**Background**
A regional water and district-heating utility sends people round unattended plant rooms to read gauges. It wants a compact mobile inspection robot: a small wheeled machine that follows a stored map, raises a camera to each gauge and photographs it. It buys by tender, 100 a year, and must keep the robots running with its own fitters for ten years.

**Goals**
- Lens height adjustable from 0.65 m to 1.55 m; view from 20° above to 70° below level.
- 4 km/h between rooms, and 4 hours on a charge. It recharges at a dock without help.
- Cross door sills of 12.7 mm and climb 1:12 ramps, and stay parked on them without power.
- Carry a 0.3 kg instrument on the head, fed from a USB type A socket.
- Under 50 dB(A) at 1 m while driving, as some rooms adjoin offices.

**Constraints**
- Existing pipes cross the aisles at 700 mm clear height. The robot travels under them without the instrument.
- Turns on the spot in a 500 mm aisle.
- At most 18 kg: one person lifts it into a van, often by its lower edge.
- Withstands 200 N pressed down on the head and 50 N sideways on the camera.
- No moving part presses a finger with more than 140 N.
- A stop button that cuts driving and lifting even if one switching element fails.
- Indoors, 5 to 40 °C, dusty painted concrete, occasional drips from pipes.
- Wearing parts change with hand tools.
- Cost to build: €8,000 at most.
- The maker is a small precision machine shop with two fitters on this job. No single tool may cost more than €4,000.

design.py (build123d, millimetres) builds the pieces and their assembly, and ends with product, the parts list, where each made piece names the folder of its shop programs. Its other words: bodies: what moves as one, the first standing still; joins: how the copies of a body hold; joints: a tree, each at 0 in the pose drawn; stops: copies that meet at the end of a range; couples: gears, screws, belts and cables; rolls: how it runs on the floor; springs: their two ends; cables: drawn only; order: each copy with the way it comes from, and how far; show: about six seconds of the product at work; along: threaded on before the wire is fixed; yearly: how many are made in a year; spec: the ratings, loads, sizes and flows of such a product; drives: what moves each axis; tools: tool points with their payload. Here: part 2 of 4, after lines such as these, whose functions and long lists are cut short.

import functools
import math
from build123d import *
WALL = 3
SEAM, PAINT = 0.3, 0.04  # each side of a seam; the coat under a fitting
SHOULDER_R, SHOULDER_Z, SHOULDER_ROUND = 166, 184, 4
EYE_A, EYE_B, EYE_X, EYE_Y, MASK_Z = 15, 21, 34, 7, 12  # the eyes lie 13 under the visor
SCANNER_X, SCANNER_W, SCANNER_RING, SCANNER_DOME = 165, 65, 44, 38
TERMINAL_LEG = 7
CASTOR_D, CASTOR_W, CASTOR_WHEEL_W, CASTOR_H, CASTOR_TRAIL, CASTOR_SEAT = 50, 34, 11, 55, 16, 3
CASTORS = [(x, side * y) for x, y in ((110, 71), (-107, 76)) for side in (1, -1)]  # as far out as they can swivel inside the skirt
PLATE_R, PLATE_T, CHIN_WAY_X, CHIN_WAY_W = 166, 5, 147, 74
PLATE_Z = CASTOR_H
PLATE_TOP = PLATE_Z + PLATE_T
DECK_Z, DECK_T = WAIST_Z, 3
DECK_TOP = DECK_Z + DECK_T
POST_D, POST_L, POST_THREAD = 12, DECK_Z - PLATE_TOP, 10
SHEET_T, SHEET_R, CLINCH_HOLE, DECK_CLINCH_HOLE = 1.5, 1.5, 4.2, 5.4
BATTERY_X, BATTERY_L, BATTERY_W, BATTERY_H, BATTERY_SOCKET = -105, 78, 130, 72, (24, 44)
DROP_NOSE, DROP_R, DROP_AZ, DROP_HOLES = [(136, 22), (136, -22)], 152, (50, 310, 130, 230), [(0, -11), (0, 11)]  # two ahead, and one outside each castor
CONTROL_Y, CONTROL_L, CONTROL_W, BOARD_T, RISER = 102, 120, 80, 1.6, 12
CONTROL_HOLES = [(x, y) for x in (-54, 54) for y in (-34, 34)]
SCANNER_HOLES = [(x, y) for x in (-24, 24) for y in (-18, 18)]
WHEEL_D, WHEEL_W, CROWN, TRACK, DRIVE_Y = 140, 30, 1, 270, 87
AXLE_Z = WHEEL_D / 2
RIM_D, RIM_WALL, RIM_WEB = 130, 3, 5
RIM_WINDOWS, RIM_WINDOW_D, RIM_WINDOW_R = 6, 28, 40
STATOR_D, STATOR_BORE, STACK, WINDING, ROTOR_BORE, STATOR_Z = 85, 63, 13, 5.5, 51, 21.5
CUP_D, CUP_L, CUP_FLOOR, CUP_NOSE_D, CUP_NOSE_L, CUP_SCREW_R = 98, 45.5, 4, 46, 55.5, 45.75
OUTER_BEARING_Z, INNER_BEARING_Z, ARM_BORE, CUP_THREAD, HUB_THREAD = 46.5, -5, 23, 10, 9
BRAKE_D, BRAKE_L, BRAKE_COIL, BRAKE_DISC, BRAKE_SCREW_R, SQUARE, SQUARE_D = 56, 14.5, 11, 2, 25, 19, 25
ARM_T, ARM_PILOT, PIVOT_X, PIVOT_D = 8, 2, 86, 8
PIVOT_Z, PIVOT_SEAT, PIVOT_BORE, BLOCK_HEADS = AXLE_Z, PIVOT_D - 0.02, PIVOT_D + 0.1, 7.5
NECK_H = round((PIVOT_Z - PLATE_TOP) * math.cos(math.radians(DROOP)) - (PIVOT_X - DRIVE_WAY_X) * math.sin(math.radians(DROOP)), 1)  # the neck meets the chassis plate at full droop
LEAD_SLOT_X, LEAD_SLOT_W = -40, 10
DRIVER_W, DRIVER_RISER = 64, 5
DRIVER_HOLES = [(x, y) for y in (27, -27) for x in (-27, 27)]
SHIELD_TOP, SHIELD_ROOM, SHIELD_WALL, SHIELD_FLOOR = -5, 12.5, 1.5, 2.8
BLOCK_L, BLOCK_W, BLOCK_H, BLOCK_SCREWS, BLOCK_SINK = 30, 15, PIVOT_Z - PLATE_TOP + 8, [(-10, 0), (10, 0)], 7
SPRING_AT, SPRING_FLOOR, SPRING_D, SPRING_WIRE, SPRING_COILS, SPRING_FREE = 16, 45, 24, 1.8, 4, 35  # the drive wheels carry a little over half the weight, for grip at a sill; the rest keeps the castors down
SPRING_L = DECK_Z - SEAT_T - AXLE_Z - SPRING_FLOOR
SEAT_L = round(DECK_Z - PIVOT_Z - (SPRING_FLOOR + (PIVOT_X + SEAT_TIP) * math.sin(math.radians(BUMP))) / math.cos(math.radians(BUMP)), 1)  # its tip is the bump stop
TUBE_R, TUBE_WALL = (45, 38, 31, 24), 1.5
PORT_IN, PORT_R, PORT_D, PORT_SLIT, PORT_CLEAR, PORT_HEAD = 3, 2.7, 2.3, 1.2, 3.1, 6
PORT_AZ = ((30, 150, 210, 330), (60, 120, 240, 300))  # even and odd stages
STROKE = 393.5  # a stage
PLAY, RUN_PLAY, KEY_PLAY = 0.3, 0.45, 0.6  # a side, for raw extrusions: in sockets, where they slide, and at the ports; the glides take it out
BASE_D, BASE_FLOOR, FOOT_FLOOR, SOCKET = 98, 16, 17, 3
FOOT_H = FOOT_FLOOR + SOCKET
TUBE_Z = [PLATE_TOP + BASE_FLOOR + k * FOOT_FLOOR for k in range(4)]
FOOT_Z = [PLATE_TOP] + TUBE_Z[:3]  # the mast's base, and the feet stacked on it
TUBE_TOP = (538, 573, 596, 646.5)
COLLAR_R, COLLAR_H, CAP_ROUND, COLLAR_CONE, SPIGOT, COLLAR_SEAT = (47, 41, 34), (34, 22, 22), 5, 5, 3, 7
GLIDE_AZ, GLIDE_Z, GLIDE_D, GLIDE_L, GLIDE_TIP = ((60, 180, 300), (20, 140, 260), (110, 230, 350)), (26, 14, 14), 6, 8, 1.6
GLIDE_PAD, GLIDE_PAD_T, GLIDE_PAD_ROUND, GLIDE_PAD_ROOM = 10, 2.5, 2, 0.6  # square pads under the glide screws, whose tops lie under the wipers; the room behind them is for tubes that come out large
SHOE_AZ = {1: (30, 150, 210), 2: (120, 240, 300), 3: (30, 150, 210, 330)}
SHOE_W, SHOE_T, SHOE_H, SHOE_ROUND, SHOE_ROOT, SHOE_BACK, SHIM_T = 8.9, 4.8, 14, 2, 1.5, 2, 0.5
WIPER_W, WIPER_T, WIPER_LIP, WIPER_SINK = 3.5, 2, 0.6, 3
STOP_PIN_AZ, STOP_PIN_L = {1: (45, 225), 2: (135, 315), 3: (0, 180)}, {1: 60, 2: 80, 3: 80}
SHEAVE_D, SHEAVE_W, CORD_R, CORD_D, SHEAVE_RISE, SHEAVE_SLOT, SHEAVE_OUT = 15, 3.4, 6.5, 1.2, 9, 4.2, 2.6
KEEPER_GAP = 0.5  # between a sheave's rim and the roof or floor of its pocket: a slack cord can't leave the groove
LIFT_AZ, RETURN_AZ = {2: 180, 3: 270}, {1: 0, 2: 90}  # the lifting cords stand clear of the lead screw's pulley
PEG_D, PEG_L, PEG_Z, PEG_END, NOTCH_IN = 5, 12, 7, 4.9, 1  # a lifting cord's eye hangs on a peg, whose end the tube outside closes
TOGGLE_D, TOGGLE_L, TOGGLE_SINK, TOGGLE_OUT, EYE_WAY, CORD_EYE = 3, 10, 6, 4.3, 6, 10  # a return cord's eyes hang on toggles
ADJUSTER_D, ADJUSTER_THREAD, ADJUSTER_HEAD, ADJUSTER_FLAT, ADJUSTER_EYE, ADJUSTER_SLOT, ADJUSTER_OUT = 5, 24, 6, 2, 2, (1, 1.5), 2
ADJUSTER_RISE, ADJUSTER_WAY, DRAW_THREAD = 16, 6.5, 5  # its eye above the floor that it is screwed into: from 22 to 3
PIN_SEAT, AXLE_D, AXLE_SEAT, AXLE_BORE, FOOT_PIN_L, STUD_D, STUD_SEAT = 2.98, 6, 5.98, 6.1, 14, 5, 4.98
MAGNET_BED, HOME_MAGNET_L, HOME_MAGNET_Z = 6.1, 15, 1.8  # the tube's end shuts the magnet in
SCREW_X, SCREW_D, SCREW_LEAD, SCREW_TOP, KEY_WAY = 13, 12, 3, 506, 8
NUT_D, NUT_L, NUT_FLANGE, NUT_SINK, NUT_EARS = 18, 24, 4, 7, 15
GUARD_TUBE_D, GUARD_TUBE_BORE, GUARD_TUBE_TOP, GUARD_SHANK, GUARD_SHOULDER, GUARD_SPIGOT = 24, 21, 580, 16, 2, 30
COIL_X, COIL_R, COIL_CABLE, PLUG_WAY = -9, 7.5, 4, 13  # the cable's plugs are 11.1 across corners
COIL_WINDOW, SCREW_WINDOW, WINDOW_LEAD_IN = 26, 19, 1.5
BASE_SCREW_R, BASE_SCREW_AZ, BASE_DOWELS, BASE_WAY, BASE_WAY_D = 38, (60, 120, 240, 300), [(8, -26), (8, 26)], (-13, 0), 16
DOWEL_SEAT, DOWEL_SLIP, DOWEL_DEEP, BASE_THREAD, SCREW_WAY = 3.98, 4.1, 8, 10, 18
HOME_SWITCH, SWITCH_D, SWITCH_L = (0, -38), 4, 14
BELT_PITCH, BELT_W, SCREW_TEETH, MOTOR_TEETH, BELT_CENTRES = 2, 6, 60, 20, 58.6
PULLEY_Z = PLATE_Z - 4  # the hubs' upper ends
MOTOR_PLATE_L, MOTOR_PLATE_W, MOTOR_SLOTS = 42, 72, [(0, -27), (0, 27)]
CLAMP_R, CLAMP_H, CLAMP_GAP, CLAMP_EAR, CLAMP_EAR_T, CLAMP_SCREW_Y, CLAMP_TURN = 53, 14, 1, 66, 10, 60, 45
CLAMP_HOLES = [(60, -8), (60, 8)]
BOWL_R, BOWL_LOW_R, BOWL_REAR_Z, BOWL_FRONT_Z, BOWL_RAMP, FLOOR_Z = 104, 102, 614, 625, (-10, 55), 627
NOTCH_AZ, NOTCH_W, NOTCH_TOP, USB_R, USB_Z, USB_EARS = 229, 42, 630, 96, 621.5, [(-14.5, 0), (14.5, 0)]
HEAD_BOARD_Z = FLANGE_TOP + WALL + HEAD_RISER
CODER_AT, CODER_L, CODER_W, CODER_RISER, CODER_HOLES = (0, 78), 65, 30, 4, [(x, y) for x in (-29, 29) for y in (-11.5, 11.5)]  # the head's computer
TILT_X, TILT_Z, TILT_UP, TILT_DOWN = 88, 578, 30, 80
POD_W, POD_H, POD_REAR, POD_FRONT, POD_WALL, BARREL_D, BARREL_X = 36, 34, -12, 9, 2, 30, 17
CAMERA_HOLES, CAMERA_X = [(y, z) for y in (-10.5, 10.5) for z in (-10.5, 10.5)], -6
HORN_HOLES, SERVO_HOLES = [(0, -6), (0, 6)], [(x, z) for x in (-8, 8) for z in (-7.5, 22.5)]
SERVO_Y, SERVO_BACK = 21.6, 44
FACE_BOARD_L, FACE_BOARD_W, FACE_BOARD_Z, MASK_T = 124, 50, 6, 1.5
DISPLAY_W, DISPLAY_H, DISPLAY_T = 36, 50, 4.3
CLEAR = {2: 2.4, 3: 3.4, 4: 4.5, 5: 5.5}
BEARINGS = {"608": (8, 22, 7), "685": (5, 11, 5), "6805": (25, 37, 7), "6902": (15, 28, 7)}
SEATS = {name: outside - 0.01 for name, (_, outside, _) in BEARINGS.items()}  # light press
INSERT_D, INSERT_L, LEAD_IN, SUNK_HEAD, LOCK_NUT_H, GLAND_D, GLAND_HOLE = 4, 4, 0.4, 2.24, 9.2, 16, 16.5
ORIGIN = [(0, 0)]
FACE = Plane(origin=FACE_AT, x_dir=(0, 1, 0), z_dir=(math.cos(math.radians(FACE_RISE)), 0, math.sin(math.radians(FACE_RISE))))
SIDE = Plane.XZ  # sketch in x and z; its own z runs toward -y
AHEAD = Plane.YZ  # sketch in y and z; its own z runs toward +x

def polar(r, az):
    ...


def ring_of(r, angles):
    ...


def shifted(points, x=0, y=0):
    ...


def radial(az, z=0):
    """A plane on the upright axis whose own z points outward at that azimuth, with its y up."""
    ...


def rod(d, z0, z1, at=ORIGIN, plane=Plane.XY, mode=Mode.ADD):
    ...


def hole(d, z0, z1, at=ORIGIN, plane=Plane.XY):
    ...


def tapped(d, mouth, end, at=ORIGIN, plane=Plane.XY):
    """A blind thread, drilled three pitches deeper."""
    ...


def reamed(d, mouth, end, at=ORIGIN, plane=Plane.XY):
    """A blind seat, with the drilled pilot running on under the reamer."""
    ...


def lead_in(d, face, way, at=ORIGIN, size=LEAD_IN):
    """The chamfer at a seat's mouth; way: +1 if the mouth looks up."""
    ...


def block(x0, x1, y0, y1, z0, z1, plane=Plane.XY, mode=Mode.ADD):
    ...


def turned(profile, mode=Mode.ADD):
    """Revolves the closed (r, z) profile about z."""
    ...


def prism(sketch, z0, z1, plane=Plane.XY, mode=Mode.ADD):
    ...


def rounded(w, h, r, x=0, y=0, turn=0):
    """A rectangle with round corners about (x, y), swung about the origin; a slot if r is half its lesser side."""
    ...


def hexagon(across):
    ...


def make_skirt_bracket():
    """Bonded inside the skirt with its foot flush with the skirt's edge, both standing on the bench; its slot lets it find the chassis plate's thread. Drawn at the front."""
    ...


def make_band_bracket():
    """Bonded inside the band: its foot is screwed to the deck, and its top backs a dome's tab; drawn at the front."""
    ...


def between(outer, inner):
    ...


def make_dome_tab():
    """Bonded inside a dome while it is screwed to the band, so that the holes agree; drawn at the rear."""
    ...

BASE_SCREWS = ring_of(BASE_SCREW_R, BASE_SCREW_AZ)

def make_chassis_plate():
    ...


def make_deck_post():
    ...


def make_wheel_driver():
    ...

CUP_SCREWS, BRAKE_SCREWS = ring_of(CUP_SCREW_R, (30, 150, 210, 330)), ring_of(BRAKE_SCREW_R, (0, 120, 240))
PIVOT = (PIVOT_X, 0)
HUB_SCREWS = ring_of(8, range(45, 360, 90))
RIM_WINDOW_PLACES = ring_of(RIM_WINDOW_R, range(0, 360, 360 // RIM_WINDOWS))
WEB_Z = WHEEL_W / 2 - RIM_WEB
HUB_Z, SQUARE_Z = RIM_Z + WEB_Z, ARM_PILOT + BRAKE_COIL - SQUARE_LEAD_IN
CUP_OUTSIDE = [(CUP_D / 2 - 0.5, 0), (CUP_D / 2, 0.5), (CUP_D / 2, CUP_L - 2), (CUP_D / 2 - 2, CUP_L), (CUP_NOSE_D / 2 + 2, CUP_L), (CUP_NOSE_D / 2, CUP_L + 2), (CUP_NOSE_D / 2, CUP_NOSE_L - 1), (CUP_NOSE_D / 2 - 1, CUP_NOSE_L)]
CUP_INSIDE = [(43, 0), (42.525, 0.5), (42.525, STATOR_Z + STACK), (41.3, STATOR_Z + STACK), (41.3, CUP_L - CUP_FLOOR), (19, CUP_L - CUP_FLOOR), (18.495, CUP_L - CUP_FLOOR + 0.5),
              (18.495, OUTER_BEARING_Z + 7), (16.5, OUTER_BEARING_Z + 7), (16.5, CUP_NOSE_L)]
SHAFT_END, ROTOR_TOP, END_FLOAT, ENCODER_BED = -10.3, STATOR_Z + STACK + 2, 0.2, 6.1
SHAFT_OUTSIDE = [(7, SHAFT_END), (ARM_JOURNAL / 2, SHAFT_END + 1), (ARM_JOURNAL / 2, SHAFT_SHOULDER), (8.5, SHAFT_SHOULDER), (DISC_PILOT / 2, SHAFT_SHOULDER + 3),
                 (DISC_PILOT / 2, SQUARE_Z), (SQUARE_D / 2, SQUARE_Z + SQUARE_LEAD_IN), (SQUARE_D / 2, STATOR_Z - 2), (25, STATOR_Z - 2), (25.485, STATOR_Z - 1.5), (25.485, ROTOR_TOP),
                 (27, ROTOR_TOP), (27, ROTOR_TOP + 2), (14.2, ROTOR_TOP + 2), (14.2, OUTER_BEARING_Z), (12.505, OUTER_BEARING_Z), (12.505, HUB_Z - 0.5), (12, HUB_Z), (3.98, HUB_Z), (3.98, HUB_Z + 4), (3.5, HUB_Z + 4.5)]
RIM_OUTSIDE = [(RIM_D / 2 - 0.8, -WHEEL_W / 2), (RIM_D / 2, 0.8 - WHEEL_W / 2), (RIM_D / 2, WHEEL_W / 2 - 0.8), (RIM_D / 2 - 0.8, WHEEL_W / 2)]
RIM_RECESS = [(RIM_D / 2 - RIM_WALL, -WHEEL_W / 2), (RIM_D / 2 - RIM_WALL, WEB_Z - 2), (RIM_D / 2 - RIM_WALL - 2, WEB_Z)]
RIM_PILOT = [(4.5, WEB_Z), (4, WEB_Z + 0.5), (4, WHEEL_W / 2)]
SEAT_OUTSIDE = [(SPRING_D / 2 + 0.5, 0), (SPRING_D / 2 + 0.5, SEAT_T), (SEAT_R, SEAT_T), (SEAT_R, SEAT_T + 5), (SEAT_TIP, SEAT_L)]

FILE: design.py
def swing_arm_plan():
    with BuildSketch() as plan:
        Circle(CUP_D / 2)
        add(rounded(PIVOT_X + NECK_H, 2 * NECK_H, NECK_H, (PIVOT_X + NECK_H) / 2))
        fillet([v for v in plan.vertices() if abs(abs(v.Y) - NECK_H) < 0.01 and v.X < CUP_D / 2], 10)
    return plan.sketch


def lead_slot():
    """Open to the rear, so that the motor's and the brake's leads are laid in with their plugs on."""
    return rounded(CUP_D / 2, LEAD_SLOT_W, LEAD_SLOT_W / 2, LEAD_SLOT_X + LEAD_SLOT_W / 2 - CUP_D / 4)


def make_swing_arm():
    """Also the motor's end shield, which carries the brake. Symmetric about its long axis, so that one piece serves both sides."""
    with BuildPart() as arm:
        prism(swing_arm_plan(), -ARM_T, 0)
        turned([(0, 0), (STATOR_D / 2, 0), (STATOR_D / 2, ARM_PILOT - LEAD_IN), (STATOR_D / 2 - LEAD_IN, ARM_PILOT), (0, ARM_PILOT)])
        hole(SEATS["6902"], INNER_BEARING_Z, ARM_PILOT)
        lead_in(SEATS["6902"], ARM_PILOT, 1)
        lead_in(PIVOT_SEAT, 0, 1, [PIVOT])
        prism(lead_slot(), -ARM_T, ARM_PILOT, mode=Mode.SUBTRACT)
        for d, at in ((ARM_BORE, ORIGIN), (PIVOT_SEAT, [PIVOT]), (CLEAR[3], CUP_SCREWS), (3, DRIVER_HOLES + BRAKE_SCREWS)):
            hole(d, -ARM_T, ARM_PILOT, at)
    return arm.part


def make_driver_cover():
    """Shields the half of the driver that hangs under the chassis plate; drawn on the board's underside."""
    inside, roof = DRIVER_W + 1.4, BOARD_T + SHIELD_ROOM
    with BuildPart() as cover:
        prism(rounded(inside + 2 * SHIELD_WALL, inside + 2 * SHIELD_WALL, 3.5 + SHIELD_WALL), 0.3 - DRIVER_RISER, roof + SHIELD_WALL)
        prism(rounded(inside, inside, 3.5), -DRIVER_RISER, roof, mode=Mode.SUBTRACT)
        block(-DRIVER_W, DRIVER_W, SHIELD_TOP, DRIVER_W, -DRIVER_RISER, 2 * roof, mode=Mode.SUBTRACT)
        rod(8.6, BOARD_T, roof, DRIVER_HOLES[2:])
        hole(6.2, BOARD_T + SHIELD_FLOOR, 2 * roof, DRIVER_HOLES[2:])
        hole(CLEAR[3], 0, roof, DRIVER_HOLES[2:])
    return cover.part


def make_motor_cup():
    with BuildPart() as cup:
        turned(CUP_OUTSIDE + CUP_INSIDE[::-1])
        tapped(3, 0, CUP_THREAD, CUP_SCREWS)
        hole(SPRING_D + 1, -SPRING_FLOOR, -CUP_D, [(0, SPRING_AT)], SIDE)
    return cup.part


def make_wheel_shaft():
    with BuildPart() as shaft:
        turned([(0, SHAFT_END), *SHAFT_OUTSIDE, (0, SHAFT_OUTSIDE[-1][1])])
        prism(between(rounded(2 * SQUARE_D, 2 * SQUARE_D, 1), rounded(SQUARE, SQUARE, 1)), SQUARE_Z, STATOR_Z - 3, mode=Mode.SUBTRACT)  # the brake's disc floats on this square, whose corners are coned to lead it on
        hole(ENCODER_BED, SHAFT_END, SHAFT_END + 3)
        tapped(4, HUB_Z, HUB_Z - HUB_THREAD, HUB_SCREWS)
    return shaft.part


def make_wheel_rim():
    with BuildPart() as rim:
        turned(RIM_RECESS + RIM_PILOT + RIM_OUTSIDE[::-1])
        hole(RIM_WINDOW_D, WEB_Z, WHEEL_W / 2, RIM_WINDOW_PLACES)
        hole(CLEAR[4], WEB_Z, WHEEL_W / 2, HUB_SCREWS)
    return rim.part


def make_tyre():
    with BuildPart() as tyre:
        with BuildSketch(Plane.XZ) as section:
            with BuildLine():
                ThreePointArc((WHEEL_D / 2 - CROWN, -WHEEL_W / 2), (WHEEL_D / 2, 0), (WHEEL_D / 2 - CROWN, WHEEL_W / 2))
                Polyline((WHEEL_D / 2 - CROWN, WHEEL_W / 2), *RIM_OUTSIDE[::-1], (WHEEL_D / 2 - CROWN, -WHEEL_W / 2))
            make_face()
            fillet([v for v in section.vertices() if v.X > RIM_D / 2 + 1], 2)
        revolve(axis=Axis.Z)
    return tyre.part


def make_pivot_block():
    with BuildPart() as pillow:
        block(-BLOCK_L / 2, BLOCK_L / 2, -BLOCK_W / 2, BLOCK_W / 2, 0, BLOCK_H)
        hole(PIVOT_BORE, -BLOCK_W, BLOCK_W, [(0, PIVOT_Z - PLATE_TOP)], SIDE)
        hole(CLEAR[4], 0, BLOCK_H, BLOCK_SCREWS)
        hole(BLOCK_HEADS, BLOCK_H - BLOCK_SINK, BLOCK_H, BLOCK_SCREWS)
    return pillow.part


def make_wheel_spring():
    with BuildPart() as spring:
        rod(SPRING_D, 0, SPRING_L)
        hole(SPRING_D - 2 * SPRING_WIRE, 0, SPRING_L)
    return spring.part


def make_spring_seat():
    with BuildPart() as seat:
        turned([(0, 0), *SEAT_OUTSIDE, (0, SEAT_L)])
        tapped(4, 0, POST_THREAD)
    return seat.part


# ---------------------------------------------------------------- mast

MOTOR_HOLE, MOTOR_HOLES = 3.2, ring_of(14, range(45, 360, 90))
NUT_HOLES = [(SCREW_X, -NUT_EARS), (SCREW_X, NUT_EARS)]


def ports(k):
    return ring_of(TUBE_R[k] - PORT_IN, PORT_AZ[k % 2])


def adjuster_place(k):
    """Where the cord that lifts stage k comes up from two stages below."""
    return shifted([polar(TUBE_R[k] + ADJUSTER_OUT, LIFT_AZ[k])], *polar(CORD_R, LIFT_AZ[k] - 90))[0]


def return_cord(k, run):
    """Where the cord round the sheave in foot k stands: run 1 outside its tube, 0 the sheave's axis, -1 inside."""
    return polar(TUBE_R[k] + 2.75 + (run - 1) * CORD_R, RETURN_AZ[k])


def return_end(k):
    """Where that cord ends, in the collar round tube k."""
    return polar(TUBE_R[k] + TOGGLE_OUT, RETURN_AZ[k])


def toggle_bed(k, xy):
    """Lies across the hole for an eye of return cord k."""
    return rounded(TOGGLE_D + 0.2, TOGGLE_L + TOGGLE_D, TOGGLE_D / 2 + 0.1, math.hypot(*xy), 0, RETURN_AZ[k])


def stop_pins(k):
    return ring_of(TUBE_R[k] + 2.5, STOP_PIN_AZ[k])


def stop_pin_z(k):
    """The pin's lower end above its foot's underside; its tip meets the collar's spigot at full stroke."""
    return TUBE_TOP[k - 1] - SPIGOT - STROKE - STOP_PIN_L[k] - FOOT_Z[k]


def tube_section(k):
    """An extrusion with four open screw ports, which also key the next stage."""
    with BuildSketch() as section:
        Circle(TUBE_R[k])
        Circle(TUBE_R[k] - TUBE_WALL, mode=Mode.SUBTRACT)
        with Locations(*[Rotation(0, 0, az) * Location((TUBE_R[k] - PORT_IN, 0)) for az in PORT_AZ[k % 2]]):
            Circle(PORT_R)
            Circle(PORT_D / 2, mode=Mode.SUBTRACT)
            Rectangle(PORT_R + 0.1, PORT_SLIT, align=(Align.MAX, Align.CENTER), mode=Mode.SUBTRACT)
        fillet([v for v in section.vertices() if abs(math.hypot(v.X, v.Y) - TUBE_R[k] + TUBE_WALL) < 0.01 and abs(v.Y) > 1], 0.5)
    return section.sketch


def make_tube(k=0):
    with BuildPart() as tube:
        prism(tube_section(k), 0, TUBE_TOP[k] - TUBE_Z[k])
    return tube.part


def socket_profile(k, floor):
    """The recess that centres tube k, from its mouth inward."""
    r = TUBE_R[k] + PLAY
    return [(r + 0.3, floor + SOCKET), (r, floor + SOCKET - 0.3), (r, floor)]


def key_ways(k, inward=0):
    """Notches that clear the ports of tube k."""
    r = PORT_R + KEY_PLAY
    with BuildSketch() as ways:
        for az in PORT_AZ[k % 2]:
            add(rounded(12 + inward, 2 * r, r, TUBE_R[k] - PORT_IN + 6 - r - inward / 2, 0, az))
    return ways.sketch


def shoe_pockets(k):
    """Open upward only, where the tube's end shuts them; each has room for a shim of 0.1 to 0.9."""
    deep = SHOE_T + 2 * SHIM_T - 0.1
    with BuildSketch() as pockets:
        for az in SHOE_AZ[k]:
            add(rounded(deep, SHOE_W + 0.1, SHOE_ROUND, TUBE_R[k] - SHOE_BACK - SHIM_T + deep / 2, 0, az))
    return pockets.sketch


def glide_shoe_plan():
    """From its back; the vee of 90 degrees rides on a port of the tube outside."""
    apex = SHOE_BACK + TUBE_R[0] - TUBE_R[1] - PORT_IN - (PORT_R + 0.02) * math.sqrt(2)
    with BuildSketch() as vee:
        Polygon((apex, 0), (apex + SHOE_T, -SHOE_T), (apex + SHOE_T, SHOE_T), align=None)
        fillet(vee.vertices().sort_by(Axis.X)[0], SHOE_ROOT + 0.1)
    with BuildSketch() as plan:
        add(rounded(SHOE_T, SHOE_W, SHOE_ROUND, SHOE_T / 2))
        add(vee.sketch, mode=Mode.SUBTRACT)
    return plan.sketch


def make_glide_shoe():
    """Keys and guides a foot without play."""
    with BuildPart() as shoe:
        prism(glide_shoe_plan(), 0, SHOE_H)
    return shoe.part


def make_shoe_shim():
    """Stuck in behind a shoe: picked from 0.1 to 0.9 to suit the tube, and changed as the shoe wears."""
    with BuildPart() as shim:
        prism(rounded(SHOE_W - 2 * SHOE_ROUND, SHOE_H, 0.5), 0, SHIM_T)
    return shim.part


def foot_outside(k):
    r = TUBE_R[k - 1] - TUBE_WALL - RUN_PLAY
    return [(r - 0.8, 0), (r, 0.8), (r, FOOT_H - 0.8), (r - 0.8, FOOT_H)]


def foot_window(k):
    """The cable's guard passes one end, and the lead screw the other."""
    with BuildSketch() as window:
        with Locations((COIL_X, 0)):
            Circle(COIL_WINDOW / 2)
        wide = SCREW_WINDOW if k > 1 else SCREW_D
        add(rounded(SCREW_X - COIL_X + wide, wide, wide / 2, (SCREW_X + COIL_X) / 2))
    return window.sketch


def sheave_slot(k):
    """In foot k; the sheave goes in from the rim, over its cord."""
    return rounded(26, SHEAVE_SLOT, SHEAVE_SLOT / 2, math.hypot(*return_cord(k, 0)) + 3.5, 0, RETURN_AZ[k])


def pin_notch(k):
    """The sheave's pin goes in from here."""
    return rounded(22, 30, 3, math.hypot(*return_cord(k, 0)) + 6, -15 - FOOT_PIN_L / 2, RETURN_AZ[k])


def cord_notch(k):
    """The cord that lifts stage k passes its foot here, with its adjuster, and ends on the peg beside it."""
    return rounded(12, 15, 2.5, TUBE_R[k] - NOTCH_IN + 6, -2.5, LIFT_AZ[k])


def nut_pocket():
    return rounded(NUT_D + 0.4, 2 * NUT_EARS + 11, NUT_D / 2 + 0.2, SCREW_X)


def return_pin_plane(k):
    """Its z runs along the pin from the sheave's middle toward the notch."""
    return Plane(origin=(*return_cord(k, 0), SHEAVE_RISE), x_dir=(0, 0, 1), z_dir=(*polar(1, RETURN_AZ[k] - 90), 0))


def make_guide_foot(k=1):
    """Slides on its shoes in the tube below and carries tube k."""
    with BuildPart() as foot:
        turned([(0, 0), *foot_outside(k), *socket_profile(k, FOOT_FLOOR), (0, FOOT_FLOOR)])
        prism(key_ways(k - 1), 0, FOOT_H, mode=Mode.SUBTRACT)
        prism(shoe_pockets(k), SHOE_Z, FOOT_H, mode=Mode.SUBTRACT)
        prism(foot_window(k), 0, FOOT_H, mode=Mode.SUBTRACT)
        for face, way in ((0, -1), (FOOT_FLOOR, 1)):
            lead_in(COIL_WINDOW, face, way, [(COIL_X, 0)], WINDOW_LEAD_IN if way < 0 else LEAD_IN)
        hole(PORT_CLEAR, 0, FOOT_FLOOR, ports(k))
        hole(PORT_HEAD, 0, FOOT_FLOOR - COLLAR_SEAT, ports(k))
        reamed(PIN_SEAT, FOOT_H, stop_pin_z(k), stop_pins(k))
        if k < 3:  # the return sheave over its floor, and the way of the cord that lifts the next stage
            prism(sheave_slot(k), SHEAVE_FLOOR, FOOT_H, mode=Mode.SUBTRACT)
            prism(pin_notch(k), 0, FOOT_H, mode=Mode.SUBTRACT)
            reamed(AXLE_SEAT, FOOT_PIN_L / 2, -FOOT_PIN_L / 2 - 1, plane=return_pin_plane(k))
            hole(ADJUSTER_WAY, 0, FOOT_H, [adjuster_place(k + 1)])
        if k > 1:  # the peg and the toggle for the eyes of its own two cords
            prism(cord_notch(k), 0, FOOT_H, mode=Mode.SUBTRACT)
            hole(STUD_SEAT, 0, TUBE_R[k], plane=radial(LIFT_AZ[k], PEG_Z))
            hole(EYE_WAY, 0, FOOT_FLOOR, [return_cord(k - 1, -1)])
            prism(toggle_bed(k - 1, return_cord(k - 1, -1)), FOOT_FLOOR - TOGGLE_SINK, FOOT_FLOOR, mode=Mode.SUBTRACT)
            lead_in(SCREW_WINDOW, 0, -1, [(SCREW_X, 0)], WINDOW_LEAD_IN)
        else:  # the lead nut, an adjuster, and the magnet for the home switch
            hole(NUT_D + 0.1, 0, FOOT_H, [(SCREW_X, 0)])
            prism(nut_pocket(), 0, NUT_SINK, mode=Mode.SUBTRACT)
            hole(3, 0, FOOT_FLOOR, NUT_HOLES)
            hole(ADJUSTER_D, 0, FOOT_FLOOR, [adjuster_place(3)])
            hole(MAGNET_BED, HOME_MAGNET_Z, FOOT_H, [HOME_SWITCH])
    return foot.part


def collar_profiles(k):
    """Outside and inside, from the spigot's end up; z = 0 lies on the tube's end. A moving collar's underside is a cone, which sheds a finger."""
    spigot, bore, r, h = TUBE_R[k] - TUBE_WALL - PLAY, TUBE_R[k + 1] + RUN_PLAY, COLLAR_R[k], COLLAR_H[k]
    edge, floor, groove = 1 if k else CAP_ROUND, h - WIPER_SINK, bore + WIPER_W
    underside = [(TUBE_R[k] + 0.5, 0), (r, COLLAR_CONE)] if k else [(r - 0.5, 0), (r, 0.5)]
    return ([(spigot - 0.5, -SPIGOT), (spigot, 0.5 - SPIGOT), (spigot, 0), *underside, (r, h - edge), (r - edge, h)],
            [(bore + 0.3, -SPIGOT), (bore, 0.3 - SPIGOT), (bore, floor), (groove, floor), (groove, floor + WIPER_T), (groove - WIPER_LIP, floor + WIPER_T), (groove - WIPER_LIP, h)])


SHEAVE_FLOOR, SHEAVE_ROOF = [SHEAVE_RISE + way * (SHEAVE_D / 2 + KEEPER_GAP) for way in (-1, 1)]
STUD_SHOULDER, SHOE_Z = SHEAVE_W / 2 + 0.1, FOOT_FLOOR - SHOE_H - 0.2


def sheave_pocket(k):
    return rounded(10, SHEAVE_D + 4, 2.5, TUBE_R[k + 1] + SHEAVE_OUT + STUD_SHOULDER - 5, 0, LIFT_AZ[k + 1])


def toggle_floor(k):
    """In collar k, below the wiper."""
    return COLLAR_H[k] - WIPER_SINK - TOGGLE_SINK


def spigot_ways(k):
    """The gaps in the spigot of collar k: for the ports and the two cords."""
    with BuildSketch() as ways:
        add(key_ways(k, 6))
        if k:
            add(rounded(22, 22, 2.5, TUBE_R[k + 1] - 1, 0, LIFT_AZ[k + 1]))
        if k + 1 in RETURN_AZ:
            add(rounded(20, EYE_WAY + 2, 2.5, TUBE_R[k + 1] + TOGGLE_OUT, 0, RETURN_AZ[k + 1]))
    return ways.sketch

def pad_pockets(k):
    """In collar k, open upward and to its bore; the wiper shuts them."""
    with BuildSketch() as pockets:
        for az in GLIDE_AZ[k]:
            add(rounded(8, GLIDE_PAD + 0.1, GLIDE_PAD_ROUND, TUBE_R[k + 1] + GLIDE_PAD_T + GLIDE_PAD_ROOM - 4, 0, az))
    return pockets.sketch


def make_collar(k=0):
    outside, inside = collar_profiles(k)
    h = COLLAR_H[k]
    with BuildPart() as collar:
        with BuildSketch(Plane.XZ):
            with BuildLine():
                Polyline(*outside[:-1])
                RadiusArc(outside[-2], outside[-1], -CAP_ROUND) if k == 0 else Line(*outside[-2:])
                Polyline(outside[-1], *inside[::-1], outside[0])
            make_face()
        revolve(axis=Axis.Z)
        prism(spigot_ways(k), -SPIGOT, 0, mode=Mode.SUBTRACT)
        hole(PORT_CLEAR, 0, h, ports(k))
        hole(PORT_HEAD, COLLAR_SEAT, h, ports(k))
        for az in GLIDE_AZ[k]:
            hole(GLIDE_D, TUBE_R[k + 1], COLLAR_R[k], plane=radial(az, GLIDE_Z[k]))
        prism(pad_pockets(k), GLIDE_Z[k] - GLIDE_PAD / 2, h, mode=Mode.SUBTRACT)
        if k + 1 in RETURN_AZ:  # the return cord's eye and its toggle
            hole(EYE_WAY, 0, h, [return_end(k + 1)])
            prism(toggle_bed(k + 1, return_end(k + 1)), toggle_floor(k), h, mode=Mode.SUBTRACT)
        if k:
            prism(sheave_pocket(k), 0, SHEAVE_ROOF, mode=Mode.SUBTRACT)
            hole(STUD_SEAT, TUBE_R[k + 1], COLLAR_R[k], plane=radial(LIFT_AZ[k + 1], SHEAVE_RISE))
    return collar.part


def make_glide_pad(k=0):
    """Hollowed to the tube inside collar k; the glide screw's tip sits in its back. Drawn at the front, from the mast's axis."""
    near = TUBE_R[k + 1] + 0.02
    with BuildSketch() as plan:
        add(rounded(8, GLIDE_PAD, GLIDE_PAD_ROUND, near + GLIDE_PAD_T - 4))
        Circle(near, mode=Mode.SUBTRACT)
    with BuildPart() as pad:
        prism(plan.sketch, 0, GLIDE_PAD)
        hole(3.1, near + GLIDE_PAD_T - GLIDE_TIP, near + GLIDE_PAD_T, [(0, GLIDE_PAD / 2)], AHEAD)
    return pad.part


def make_wiper(k=0):
    with BuildPart() as wiper:
        rod(2 * (TUBE_R[k + 1] + RUN_PLAY + WIPER_W + 0.15), 0, WIPER_T)
        hole(2 * TUBE_R[k + 1], 0, WIPER_T)
    return wiper.part


SHEAVE_ROOT = CORD_R - CORD_D / 2 - 0.05
SHEAVE_GROOVE = 1.85  # takes a splice, which is 1.7 thick


def make_sheave():
    with BuildPart() as sheave:
        rod(SHEAVE_D, -SHEAVE_W / 2, SHEAVE_W / 2)
        hole(SHEAVE_D, -SHEAVE_GROOVE / 2, SHEAVE_GROOVE / 2)
        rod(2 * SHEAVE_ROOT, -SHEAVE_GROOVE / 2, SHEAVE_GROOVE / 2)
        hole(AXLE_BORE, -SHEAVE_W, SHEAVE_W)
    return sheave.part


STUD_END = COLLAR_R[1] - TUBE_R[2] - SHEAVE_OUT - 0.1
STUD_OUTSIDE = [(4, 0.2 - SHEAVE_OUT), (4, -STUD_SHOULDER), (AXLE_D / 2, -STUD_SHOULDER), (AXLE_D / 2, STUD_SHOULDER), (STUD_D / 2, STUD_SHOULDER), (STUD_D / 2, STUD_END - 0.4), (STUD_D / 2 - 0.4, STUD_END)]


def make_sheave_stud():
    """Carries a lifting sheave, whose middle is z = 0, under its head; pressed into the collar from inside, up to its shoulder."""
    with BuildPart() as stud:
        turned([(0, STUD_OUTSIDE[0][1]), *STUD_OUTSIDE, (0, STUD_END)])
    return stud.part


ADJUSTER_TOP, ADJUSTER_END = ADJUSTER_HEAD / 2, -ADJUSTER_HEAD / 2 - ADJUSTER_THREAD
ADJUSTER_OUTSIDE = [(ADJUSTER_D / 2 - 0.5, ADJUSTER_END), (ADJUSTER_D / 2, ADJUSTER_END + 0.5), (ADJUSTER_D / 2, ADJUSTER_TOP)]


def make_cord_adjuster():
    """An M5 plug that takes up 19 of a cord's length, turned from below. The cord is spliced through its flat head at z = 0; an M2 rod in its tail draws it down to its thread."""
    wide, deep = ADJUSTER_SLOT
    with BuildPart() as adjuster:
        turned([(0, ADJUSTER_END), *ADJUSTER_OUTSIDE, (0, ADJUSTER_TOP)])
        for side in (-1, 1):
            block(-ADJUSTER_D, ADJUSTER_D, side * ADJUSTER_FLAT / 2, side * ADJUSTER_D, -ADJUSTER_TOP, ADJUSTER_TOP, mode=Mode.SUBTRACT)
            with Locations(Location((0, side * ADJUSTER_FLAT / 2, 0), (-90 * side, 0, 0))):  # the eye's edges are broken
                Cone(ADJUSTER_EYE / 2, ADJUSTER_EYE / 2 + LEAD_IN, LEAD_IN, align=(Align.CENTER, Align.CENTER, Align.MAX), mode=Mode.SUBTRACT)
        hole(ADJUSTER_EYE, -ADJUSTER_D, ADJUSTER_D, plane=SIDE)
        tapped(2, ADJUSTER_END, ADJUSTER_END + DRAW_THREAD)
        block(-ADJUSTER_D, ADJUSTER_D, -wide / 2, wide / 2, ADJUSTER_END, ADJUSTER_END + deep, mode=Mode.SUBTRACT)  # for a screwdriver
    return adjuster.part


BASE_OUTSIDE = [(BASE_D / 2 - 0.5, 0), (BASE_D / 2, 0.5), (BASE_D / 2, BASE_FLOOR + SOCKET - 0.5), (BASE_D / 2 - 0.5, BASE_FLOOR + SOCKET)]
BASE_BEARINGS = 2 * BEARINGS["608"][2]


def make_mast_base():
    """Holds the fixed tube, the cable's guard and the lead screw's bearings."""
    with BuildPart() as base:
        turned([(0, 0), *BASE_OUTSIDE, *socket_profile(0, BASE_FLOOR), (0, BASE_FLOOR)])
        hole(SEATS["608"], 0, BASE_BEARINGS, [(SCREW_X, 0)])
        lead_in(SEATS["608"], 0, -1, [(SCREW_X, 0)])
        for d, at in ((SCREW_WAY, [(SCREW_X, 0)]), (GUARD_SHANK, [(COIL_X, 0)]), (PORT_CLEAR, ports(0)), (ADJUSTER_D, [adjuster_place(2)]), (ADJUSTER_WAY, [adjuster_place(3)]), (SWITCH_D + 0.1, [HOME_SWITCH])):
            hole(d, 0, BASE_FLOOR, at)
        hole(PORT_HEAD, 0, BASE_FLOOR - COLLAR_SEAT, ports(0))
        reamed(DOWEL_SEAT, 0, DOWEL_DEEP, BASE_DOWELS)
        tapped(5, 0, BASE_THREAD, BASE_SCREWS)
    return base.part


GUARD_TUBE_Z = TUBE_Z[0] + GUARD_SHOULDER
GUARD_TUBE_L, GUARD_FOOT_TOP = GUARD_TUBE_TOP - GUARD_TUBE_Z, GUARD_SHOULDER + GUARD_SPIGOT
GUARD_MOUTH = [(GUARD_TUBE_D / 2, GUARD_TUBE_L - 1), (GUARD_TUBE_D / 2 - 0.5, GUARD_TUBE_L), (GUARD_TUBE_BORE / 2 + 0.6, GUARD_TUBE_L), (GUARD_TUBE_BORE / 2, GUARD_TUBE_L - 2)]
GUARD_FOOT_OUTSIDE = [(GUARD_SHANK / 2 - 0.5, 0.5 - BASE_FLOOR), (GUARD_SHANK / 2 + 0.01, 1.5 - BASE_FLOOR), (GUARD_SHANK / 2 + 0.01, 0), (GUARD_TUBE_D / 2, 0), (GUARD_TUBE_D / 2, GUARD_SHOULDER),
                      (GUARD_TUBE_BORE / 2 - 0.04, GUARD_SHOULDER), (GUARD_TUBE_BORE / 2 - 0.04, GUARD_FOOT_TOP - 1), (GUARD_TUBE_BORE / 2 - 0.6, GUARD_FOOT_TOP)]
GUARD_FUNNEL = [(GUARD_TUBE_BORE / 2 - 1, GUARD_FOOT_TOP), (PLUG_WAY / 2, GUARD_FOOT_TOP - 10)]


def make_screw_guard():
    """Stands fixed round the coiled cable, from the base to above the lead screw's tip; the closed coil lies wholly in it."""
    with BuildPart() as guard:
        turned([(GUARD_TUBE_BORE / 2, 0), (GUARD_TUBE_D / 2, 0), *GUARD_MOUTH])
    return guard.part


def make_guard_foot():
    """Pressed into the mast's base, on which its shoulder is z = 0; carries the guard, and its funnel leads the cable's lower plug through."""
    with BuildPart() as foot:
        turned([(PLUG_WAY / 2, GUARD_FOOT_OUTSIDE[0][1]), *GUARD_FOOT_OUTSIDE, *GUARD_FUNNEL])
    return foot.part


SPACER_L, SPACER_BORE = PLATE_TOP - PULLEY_Z, 8.1
SPACER_OUTSIDE = [(5.7, 0), (6, 0.3), (6, SPACER_L - 0.3), (5.7, SPACER_L)]


def make_pulley_spacer():
    with BuildPart() as spacer:
        turned(SPACER_OUTSIDE + [(SPACER_BORE / 2, SPACER_L), (SPACER_BORE / 2, 0)])
    return spacer.part


def make_motor_plate():
    """Its slots tension the belt."""
    with BuildPart() as plate:
        prism(rounded(MOTOR_PLATE_L, MOTOR_PLATE_W, 6), 0, DECK_T)
        hole(22.2, 0, DECK_T)
        hole(MOTOR_HOLE, 0, DECK_T, MOTOR_HOLES)
        for x, y in MOTOR_SLOTS:
            prism(rounded(8.5, CLEAR[4], CLEAR[4] / 2, x, y), 0, DECK_T, mode=Mode.SUBTRACT)
    return plate.part


def mast_clamp_plan():
    with BuildSketch() as plan:
        Circle(CLAMP_R)
        add(rounded(2 * CLAMP_EAR_T, 2 * CLAMP_EAR, 1))
        add(rounded(24, 28, 5, CLAMP_R))
        Circle(TUBE_R[0], mode=Mode.SUBTRACT)
        with Locations((CLAMP_GAP / 2, 0)):
            Rectangle(3 * CLAMP_EAR, 3 * CLAMP_EAR, align=(Align.MAX, Align.CENTER), mode=Mode.SUBTRACT)
        fillet([v for v in plan.vertices() if abs(math.hypot(v.X, v.Y) - CLAMP_R) < 0.01], 3.2)
    return plan.sketch


def make_mast_clamp():
    """One of two equal halves."""
    with BuildPart() as clamp:
        prism(mast_clamp_plan(), 0, CLAMP_H)
        hole(CLEAR[4], 0, CLAMP_H, CLAMP_HOLES)
        hole(CLEAR[4], 0, CLAMP_EAR_T + 2, [(CLAMP_SCREW_Y, CLAMP_H / 2)], AHEAD)
        hole(4, 0, CLAMP_EAR_T + 2, [(-CLAMP_SCREW_Y, CLAMP_H / 2)], AHEAD)
    return clamp.part



HEADS = {"ISO4762": {2: (3.8, 2, 1.5), 3: (5.5, 3, 2.5), 4: (7, 4, 3), 5: (8.5, 5, 4)}, "ISO7380": {3: (5.7, 1.65, 2), 4: (7.6, 2.2, 2.5)},
         "ISO10642": {3: (6.72, 1.86, 2)}, "TAPPING": {2.2: (4.2, 1.8, 1.3), 2.9: (5.5, 2.4, 1.8)}}


@functools.cache
def make_screw(name="ISO4762 M3x8"):
    kind, size = name.split()
    d, length = map(float, size.lstrip("M").split("x"))
    across, high, key = HEADS[kind][d]
    r, top = across / 2, 0 if kind == "ISO10642" else high
    head = {"ISO4762": [(d / 2, 0), (r, 0), (r, high - 0.3), (r - 0.3, high)], "ISO10642": [(d / 2, -high), (r, 0)]}.get(kind, [(d / 2, 0), (r, 0), (r, high / 4), (0.8 * r, 0.7 * high), (0.5 * r, high)])
    tip = [(0.1 * d, -length), (d / 2, 0.8 * d - length)] if kind == "TAPPING" else [(0.38 * d, -length), (d / 2, 0.12 * d - length)]
    with BuildPart() as screw:
        turned([(0, -length), *tip, *head, (0, top)])
        prism(hexagon(key), top - 0.55 * high, top, mode=Mode.SUBTRACT)
    return screw.part


@functools.cache
def make_nut(d=8, across=13, high=6.8):
    with BuildPart() as nut:
        prism(hexagon(across), 0, high)
        hole(d, 0, high)
    return nut.part


@functools.cache
def make_lock_nut():
    """M8, with a nylon insert."""
    with BuildPart() as nut:
        prism(hexagon(13), 0, 6.8)
        turned([(0, 6.8), (6.1, 6.8), (6.1, 8.3), (5.2, LOCK_NUT_H), (0, LOCK_NUT_H)])
        hole(8, 0, LOCK_NUT_H)
    return nut.part


@functools.cache
def make_gland():
    """M16 x 1.5, in two halves that close round a lead with its plugs on; its thread points down."""
    with BuildPart() as gland:
        turned([(0, -8), (GLAND_D / 2, -8), (GLAND_D / 2, 5.5), (10.5, 5.5), (10.5, 17), (10, 18), (7.5, 23), (0, 23)])
        prism(hexagon(19), 0, 3.5)
        hole(8, -8, 23)
    return gland.part


@functools.cache
def make_sleeve(outside=9, inside=4.3, length=0.8, low=0):
    """Washers, magnets, inserts, bearing rings and other plain rounds."""
    with BuildPart() as sleeve:
        rod(outside, low, low + length)
        if inside:
            hole(inside, low, low + length)
    return sleeve.part


def make_bearing_ring(name="608", inner=True):
    bore, outside, width = BEARINGS[name]
    land = bore + 0.32 * (outside - bore)
    return make_sleeve(land, bore, width) if inner else make_sleeve(outside, land + 0.6, width)


@functools.cache
def make_dowel(d=3, length=20):
    with BuildPart() as dowel:
        rod(d, 0, length)
        chamfer(dowel.edges().filter_by(GeomType.CIRCLE), d / 10)
    return dowel.part


@functools.cache
def make_clinch_nut(d=3, shank=CLINCH_HOLE, body=6.3):
    with BuildPart() as nut:
        turned([(d / 2, -0.9), (shank / 2, -0.9), (shank / 2, 0), (body / 2, 0), (body / 2, d / 2), (d / 2, d / 2)])
    return nut.part


@functools.cache
def make_standoff(length=8, stud=6):
    with BuildPart() as standoff:
        prism(hexagon(5.5), 0, length)
        rod(3, -stud, 0)
        hole(3, max(length - 7, 0.8), length)
    return standoff.part


@functools.cache
def make_cable_bush(d, length=PLATE_T - 0.2, grip=0):
    """With a grip: a strain relief in two halves, which close on a cable so thick."""
    bore = grip or d - 2
    with BuildPart() as bush:
        turned([(bore / 2, -1.2), (d / 2 + 1.2, -1.2), (d / 2 + 1.2, 0), (d / 2, 0), (d / 2, length - 0.5), (d / 2 - 0.5, length), (bore / 2, length)])
    return bush.part


CASTOR_AXLE = (CASTOR_TRAIL, CASTOR_D / 2 - CASTOR_H)


def make_castor_stem():
    with BuildPart() as stem:
        turned([(0, -CASTOR_SEAT - 18), (3.5, -CASTOR_SEAT - 18), (3.5, 0), (4, 0), (4, 14), (3, 15), (0, 15)])
        prism(hexagon(12.8), -CASTOR_SEAT, 0)
    return stem.part


def make_castor_hood():
    """The body between the wheels. Up to the stem's boss it stays inside their outline, so that a sill meets the wheels alone."""
    gap = CASTOR_W - 2 * CASTOR_WHEEL_W
    with BuildPart() as hood:
        rod(CASTOR_D - 6, -gap / 2, gap / 2, [CASTOR_AXLE], SIDE)
        rod(gap - 0.4, -CASTOR_SEAT - 22, -CASTOR_SEAT - 0.2)
        hole(6.2, -CASTOR_W, CASTOR_W, [CASTOR_AXLE], SIDE)
        hole(7.2, -CASTOR_SEAT - 18.2, 0)
    return hood.part


def make_castor_wheels():
    with BuildPart() as wheels:
        for side in (-1, 1):
            rod(CASTOR_D, side * (CASTOR_W / 2 - CASTOR_WHEEL_W + 0.3), side * CASTOR_W / 2, [CASTOR_AXLE], SIDE)
        fillet(wheels.edges().filter_by(GeomType.CIRCLE), 2.5)
        rod(6, 4 - CASTOR_W / 2, CASTOR_W / 2 - 4, [CASTOR_AXLE], SIDE)
    return wheels.part


def make_stator():
    """Stack, end windings and Hall board; the stack stands on z = 0."""
    with BuildPart() as stator:
        rod(STATOR_D, 0, STACK)
        rod(STATOR_D - 4.4, -WINDING, STACK + WINDING)
        hole(STATOR_BORE, 0, STACK)
        hole(STATOR_BORE + 2.6, -WINDING, 0)
        hole(STATOR_BORE + 2.6, STACK, STACK + WINDING)
        for z in (-WINDING, STACK + WINDING):  # between the coils
            with Locations((0, 0, z)), PolarLocations(STATOR_D / 2 - 6, 18, 10):
                Box(10, 1, 8, mode=Mode.SUBTRACT)
        block(-41.5, -33, -6, 6, -WINDING - 1.2, -WINDING)
    return stator.part


def make_rotor():
    with BuildPart() as rotor:
        rod(STATOR_BORE - 1.2, -2, STACK + 2)
        hole(ROTOR_BORE, -2, STACK + 2)
        with Locations((0, 0, STACK / 2)), PolarLocations(STATOR_BORE / 2 - 0.6, 20):
            Box(5, 0.5, STACK + 4, mode=Mode.SUBTRACT)
    return rotor.part


def make_brake():
    """Coil, springs, armature and end plate; it stands on z = 0."""
    with BuildPart() as brake:
        rod(BRAKE_D, 0, BRAKE_L)
        hole(20, 0, BRAKE_L)
        hole(SQUARE_D + 2, BRAKE_COIL - 2, BRAKE_L)
        hole(2 * BRAKE_SCREW_R - 5, BRAKE_COIL, BRAKE_COIL + BRAKE_DISC + 0.2)
        hole(3.2, 0, BRAKE_L, BRAKE_SCREWS)
    return brake.part


def make_brake_disc():
    with BuildPart() as disc:
        rod(2 * BRAKE_SCREW_R - 6, BRAKE_COIL + 0.1, BRAKE_COIL + BRAKE_DISC + 0.1)
        prism(rounded(SQUARE + 0.1, SQUARE + 0.1, 1), 0, BRAKE_L, mode=Mode.SUBTRACT)
    return disc.part


def make_lift_motor():
    """The gearbox's face is z = 0; motor and encoder rise above it."""
    with BuildPart() as motor:
        turned([(4.05, -2.5), (11, -2.5), (11, 0), (18, 0), (18, 26.5), (17.9, 26.5), (17.9, 83.5), (15, 83.5), (15, 98), (0, 98), (0, 8), (4.05, 8)])
        hole(3, 0, 7, MOTOR_HOLES)
    return motor.part


def make_lift_motor_shaft():
    with BuildPart() as shaft:
        rod(8, -20, 7.9)
        block(3, 5, -4, 4, -20, -5, mode=Mode.SUBTRACT)
    return shaft.part


def pitch_radius(teeth):
    return teeth * BELT_PITCH / (2 * math.pi)


def make_pulley(teeth=SCREW_TEETH, flange=42, hub=20, screw=4):
    """GT2; the hub's end is z = 0, and the teeth lie below it."""
    r = pitch_radius(teeth) - 0.254
    with BuildPart() as pulley:
        with BuildSketch(Plane.XY.offset(-15)):
            Circle(r)
            with PolarLocations(r, teeth):
                Rectangle(1.5, 1.25, mode=Mode.SUBTRACT)
        extrude(amount=7)
        rod(hub, -7, 0)
        rod(flange, -8, -7)
        rod(flange, -16, -15)
        hole(8, -16, 0)
        hole(screw, 0, hub, [(0, -3.5)], AHEAD)
    return pulley.part


def make_set_screw(d=4, length=5):
    with BuildPart() as screw:
        rod(d, -length, 0)
        prism(hexagon(d / 2), -length / 2, 0, mode=Mode.SUBTRACT)
    return screw.part


def make_glide_screw():
    """Its nylon tip ends on z = 0."""
    with BuildPart() as screw:
        rod(GLIDE_D, GLIDE_TIP, GLIDE_L)
        chamfer(screw.edges().filter_by(GeomType.CIRCLE), 0.6)
        hole(3, 0, 3)
        prism(hexagon(3), GLIDE_L - 3.5, GLIDE_L, mode=Mode.SUBTRACT)
    return screw.part


def make_belt():
    """Drawn by its back and tooth roots, round the screw's pulley at the origin and the motor's along x."""
    big, small = pitch_radius(SCREW_TEETH), pitch_radius(MOTOR_TEETH)
    lean = math.degrees(math.acos((big - small) / BELT_CENTRES))
    with BuildPart() as belt:
        for grow, mode in ((0.4, Mode.ADD), (-0.25, Mode.SUBTRACT)):
            a, b = polar(big + grow, lean), shifted([polar(small + grow, lean)], BELT_CENTRES)[0]
            with BuildSketch():
                with BuildLine():
                    Line(a, b)
                    ThreePointArc(b, (BELT_CENTRES + small + grow, 0), (b[0], -b[1]))
                    Line((b[0], -b[1]), (a[0], -a[1]))
                    ThreePointArc((a[0], -a[1]), (-big - grow, 0), a)
                make_face()
            extrude(amount=BELT_W / 2, both=True, mode=mode)
    return belt.part


SCREW_SHOULDER = PLATE_TOP + BASE_BEARINGS
SCREW_END = PULLEY_Z - 16 - 10.5 - SCREW_SHOULDER


def make_lead_screw():
    """Tr12 x 3 with standard ends; its shoulder is z = 0. A key in its lower end winds the mast by hand."""
    top = SCREW_TOP - SCREW_SHOULDER
    with BuildPart() as screw:
        turned([(0, SCREW_END), (3.3, SCREW_END), (4, SCREW_END + 0.7), (4, 0), (SCREW_D / 2, 0), (SCREW_D / 2, top), (4, top), (4, top + 7.5), (3.5, top + 8), (0, top + 8)])
        block(3.5, 5, -4, 4, PULLEY_Z - SCREW_SHOULDER - 7, PULLEY_Z - SCREW_SHOULDER, mode=Mode.SUBTRACT)  # flat for the set screw
        prism(hexagon(4), SCREW_END, SCREW_END + 5, mode=Mode.SUBTRACT)
    return screw.part


def make_lead_nut():
    with BuildPart() as nut:
        prism(rounded(NUT_D, 2 * NUT_EARS + 10, NUT_D / 2), 0, NUT_FLANGE)
        rod(NUT_D - 0.1, 0, NUT_L)
        hole(SCREW_D + 0.1, 0, NUT_L)
        hole(3.2, 0, NUT_FLANGE, shifted(NUT_HOLES, -SCREW_X))
    return nut.part


def make_battery():
    with BuildPart() as battery:
        prism(rounded(BATTERY_L, BATTERY_W, 8), 0, BATTERY_H)
        chamfer(battery.edges().group_by(Axis.Z)[0] + battery.edges().group_by(Axis.Z)[-1], 1.5)
        prism(rounded(10.4, 5.4, 1, *BATTERY_SOCKET), BATTERY_W / 2 - 6, BATTERY_W / 2, SIDE, Mode.SUBTRACT)  # XT30 socket
    return battery.part


def make_computer():
    with BuildPart() as computer:
        prism(rounded(CONTROL_L, CONTROL_W, 3), 0, 2)
        prism(rounded(96, 74, 4), 2, 20)
        with Locations((0, 0, 20)), GridLocations(6, 1, 15, 1):
            Box(2, 64, 10, align=(Align.CENTER, Align.CENTER, Align.MIN))  # fins
        hole(3.2, 0, 2, CONTROL_HOLES)
    return computer.part


def make_head_computer():
    with BuildPart() as computer:
        prism(rounded(CODER_L, CODER_W, 3), 0, BOARD_T)
        prism(rounded(CODER_L - 14, CODER_W - 2, 2), BOARD_T, 12)
        with Locations((0, 0, 12)), GridLocations(5, 1, 9, 1):
            Box(1.5, CODER_W - 6, 5, align=(Align.CENTER, Align.CENTER, Align.MIN))  # fins
        hole(2.7, 0, BOARD_T, CODER_HOLES)
    return computer.part


def make_display():
    with BuildPart() as display:
        prism(rounded(DISPLAY_W, DISPLAY_H, 1), 0, DISPLAY_T)
    return display.part


SCANNER_H = SHOULDER_Z - WALL - 0.5 - DECK_TOP


def make_scanner():
    with BuildPart() as scanner:
        prism(rounded(SCANNER_W, SCANNER_W, 14), 0, SCANNER_H)
        rod(SCANNER_RING, SCANNER_H, SCANNER_H + 5)
        chamfer(scanner.edges().sort_by(Axis.Z)[-1], 1)
        hole(SCANNER_DOME, SCANNER_H + 4.5, SCANNER_H + 5)
        hole(3, 0, 6, SCANNER_HOLES)
    return scanner.part


def make_scanner_dome():
    with BuildPart() as dome:
        Sphere(SCANNER_DOME / 2, arc_size1=0, align=(Align.CENTER, Align.CENTER, Align.MIN))
    return dome.part


@functools.cache
def make_barrel(d=14, deep=20, flange=18, high=2, face=8):
    """A sensor or button that goes into a round hole from outside; its flange stands on z = 0."""
    with BuildPart() as barrel:
        turned([(0, -deep), (d / 2 - 0.5, -deep), (d / 2, 0.5 - deep), (d / 2, 0), (flange / 2, 0), (flange / 2, high - 0.6), (flange / 2 - 0.6, high), (face / 2, high), (face / 2, high - 0.5), (0, high - 0.5)])
    return barrel.part


def make_stop_body():
    with BuildPart() as body:
        turned([(0, -28), (7.5, -28), (7.5, -10), (8, -9.5), (8, 0), (10, 0), (10, 5), (5.1, 5), (5.1, -5), (0, -5)])
    return body.part


def make_stop_head():
    with BuildPart() as head:
        rod(30, 9, 19)
        fillet(head.edges().sort_by(Axis.Z)[-1], 5)
        rod(10, -1, 9)
    return head.part


def make_ring_terminal():
    """Its crimp barrel is bent at a right angle."""
    with BuildPart() as terminal:
        rod(8, 0, 0.8)
        block(-1.5, 1.5, 0, TERMINAL_LEG, 0, 0.8)
        rod(3.4, -TERMINAL_LEG, 0.8, [(0, TERMINAL_LEG)])
        hole(4.3, 0, 0.8)
    return terminal.part


def make_speaker():
    with BuildPart() as speaker:
        turned([(0, -5), (7, -5), (7, -3), (14, -2), (14, 0), (12.5, 0), (5, -1.5), (0, -1)])
    return speaker.part


def make_drop_sensor():
    """Its optics look 45 degrees outward, at the floor 46 beyond it."""
    window = Plane(origin=(3.5, 0, -5.5), x_dir=(0, 1, 0), z_dir=(1, 0, -1))
    with BuildPart() as sensor:
        prism(rounded(12, 30, 3), -2, 0)
        prism(rounded(12, 14, 1), -8, -2)
        block(-8, 8, -4, 4, 0, 4, window, Mode.SUBTRACT)
        hole(3.2, -2, 0, DROP_HOLES)
        hole(4, -0.5, 0, [(-3, 0), (3, 0)], window)
    return sensor.part


def make_antenna():
    with BuildPart() as antenna:
        prism(rounded(40, 12, 1), -0.4, 0)
    return antenna.part


def make_usb_socket():
    with BuildPart() as socket:
        prism(rounded(36, 10, 4), -6, 0)
        prism(rounded(18, 10, 2), -24, -6)
        block(-6.25, 6.25, -2.55, 2.55, -9, 0, mode=Mode.SUBTRACT)  # USB type A
        block(-5.5, 5.5, 0.1, 1.9, -9, -0.5)
        hole(3, -6, 0, USB_EARS)
    return socket.part


def make_camera():
    with BuildPart() as camera:
        prism(rounded(26, 26, 1), CAMERA_X, CAMERA_X + BOARD_T, AHEAD)
        prism(rounded(15, 15, 2), CAMERA_X + BOARD_T, 3, AHEAD)
        rod(14, 3, BARREL_X - 1, plane=AHEAD)
        hole(10, BARREL_X - 2, BARREL_X, plane=AHEAD)
        hole(2.4, CAMERA_X, 0, CAMERA_HOLES, AHEAD)
    return camera.part


def make_servo():
    with BuildPart() as servo:
        prism(rounded(20, 34, 2, 0, 7.5), -SERVO_BACK, -SERVO_Y, SIDE)
        hole(2, -SERVO_BACK, 6 - SERVO_BACK, SERVO_HOLES, SIDE)
        hole(6.1, -SERVO_Y - 6, -SERVO_Y, plane=SIDE)
    return servo.part


def make_servo_horn():
    with BuildPart() as horn:
        rod(16, 0.1 - SERVO_Y, -POD_W / 2, plane=SIDE)
        rod(6, -SERVO_Y - 5.9, -POD_W / 2, plane=SIDE)
        hole(2, -SERVO_Y, 0, HORN_HOLES, SIDE)
    return horn.part


# ---------------------------------------------------------------- places

SIDES = {"left": 1, "right": -1}
DRIVES = [Plane(origin=(0, side * DRIVE_Y, AXLE_Z), x_dir=(1, 0, 0), z_dir=(0, side, 0)).location for side in SIDES.values()]
DRIVER_PLACES = [drive * Location((0, 0, -ARM_T - DRIVER_RISER), (0, 180, turn)) for drive, turn in zip(DRIVES, (180, 0))]  # both with their large sockets above the axle
CASTOR_PLACES = [Location((x, y, PLATE_Z), (0, 0, 180)) for x, y in CASTORS]
CONTROL_PLACE, COMPUTER_PLACE = [Location((0, y, DECK_TOP + RISER)) for y in (-CONTROL_Y, CONTROL_Y)]
FACE_BOARD_PLACE = FACE.location * Location((0, EYE_Y, FACE_BOARD_Z - BOARD_T))
HEAD_BOARD_PLACE, CODER_PLACE = Location((0, 0, HEAD_BOARD_Z)), Location((*CODER_AT, FLOOR_Z + WALL + CODER_RISER))
TILT = Location((TILT_X, 0, TILT_Z))
TILT_SIDE = TILT * SIDE.location
USB_PLACE = radial(NOTCH_AZ, USB_Z).offset(USB_R).location
ANTENNAS = [(-42, 10), (42, 10)]
BATTERY_Z, BELT_Z, NUT_Z = PLATE_TOP + SHEET_T, PULLEY_Z - 11.5, FOOT_Z[1] + NUT_SINK - NUT_FLANGE
LIFT_SHEAVES = [radial(az, TUBE_TOP[k - 1] + SHEAVE_RISE).offset(TUBE_R[k] + SHEAVE_OUT) for k, az in LIFT_AZ.items()]
RETURN_SHEAVES = [Plane(Location((0, 0, FOOT_Z[k])) * return_pin_plane(k).location) for k in RETURN_AZ]
SHOES = [(k, az) for k in SHOE_AZ for az in SHOE_AZ[k]]
GLIDES = [radial(az, TUBE_TOP[k] + GLIDE_Z[k]).offset(TUBE_R[k + 1] + 0.02 + GLIDE_PAD_T - GLIDE_TIP).location for k in range(3) for az in GLIDE_AZ[k]]
GLIDE_PADS = [[Rotation(0, 0, az) * Location((0, 0, TUBE_TOP[k] + GLIDE_Z[k] - GLIDE_PAD / 2)) for az in GLIDE_AZ[k]] for k in range(3)]
# What the cords' eyes lie round; a plane's z is the pin's axis, and its origin the eye's middle
ADJUSTERS = [Location((*adjuster_place(k), TUBE_Z[k - 2] + ADJUSTER_RISE), (0, 0, az)) for k, az in LIFT_AZ.items()]
PEGS = [radial(az, FOOT_Z[k] + PEG_Z).offset(TUBE_R[k] + SHEAVE_OUT) for k, az in LIFT_AZ.items()]
TOGGLES = [Plane(origin=(*xy, z + TOGGLE_D / 2), z_dir=(*polar(1, az + 90), 0))
           for k, az in RETURN_AZ.items() for xy, z in ((return_end(k), TUBE_TOP[k - 1] + toggle_floor(k - 1)), (return_cord(k, -1), TUBE_Z[k + 1] - TOGGLE_SINK))]


def at(points, z, frame=Location()):
    return [frame * Location((x, y, z)) for x, y in points]


def under(points, z, frame=Location()):
    """As at(), upside down."""
    return [frame * Location((x, y, z), (180, 0, 0)) for x, y in points]


def behind(place, across, high, more=0, radius=SHOULDER_R - WALL):
    """A nut inside the curved wall, on which its corners bear."""
    return place * Location((0, 0, -PAINT - WALL - across ** 2 / (6 * radius) - high - more))


def round_about(angles):
    return [Rotation(0, 0, az) for az in angles]


if __name__ == "__main__":
    magnet, insert, driver_board = make_sleeve(6, 0, 3), make_sleeve(INSERT_D, 3, INSERT_L, -INSERT_L), make_wheel_driver()
    post, arm, cup, shaft, rim, tyre, pillow = make_deck_post(), make_swing_arm(), make_motor_cup(), make_wheel_shaft(), make_wheel_rim(), make_tyre(), make_pivot_block()
    stem, hood, stator, rotor, sheave, clamp = make_castor_stem(), make_castor_hood(), make_stator(), make_rotor(), make_sheave(), make_mast_clamp()
    skirt_bracket, band_bracket, tab, port_screw = make_skirt_bracket(), make_band_bracket(), make_dome_tab(), make_screw("TAPPING 2.9x16")
    shoe, shim, glide_screw, adjuster = make_glide_shoe(), make_shoe_shim(), make_glide_screw(), make_cord_adjuster()

    assembly = Compound(children=[
        Location((0, 0, PLATE_Z)) * make_chassis_plate(),  # Chassis plate-1
        *[place * stem for place in CASTOR_PLACES],  # Castor stem
        *[place * hood for place in CASTOR_PLACES],  # Castor hood
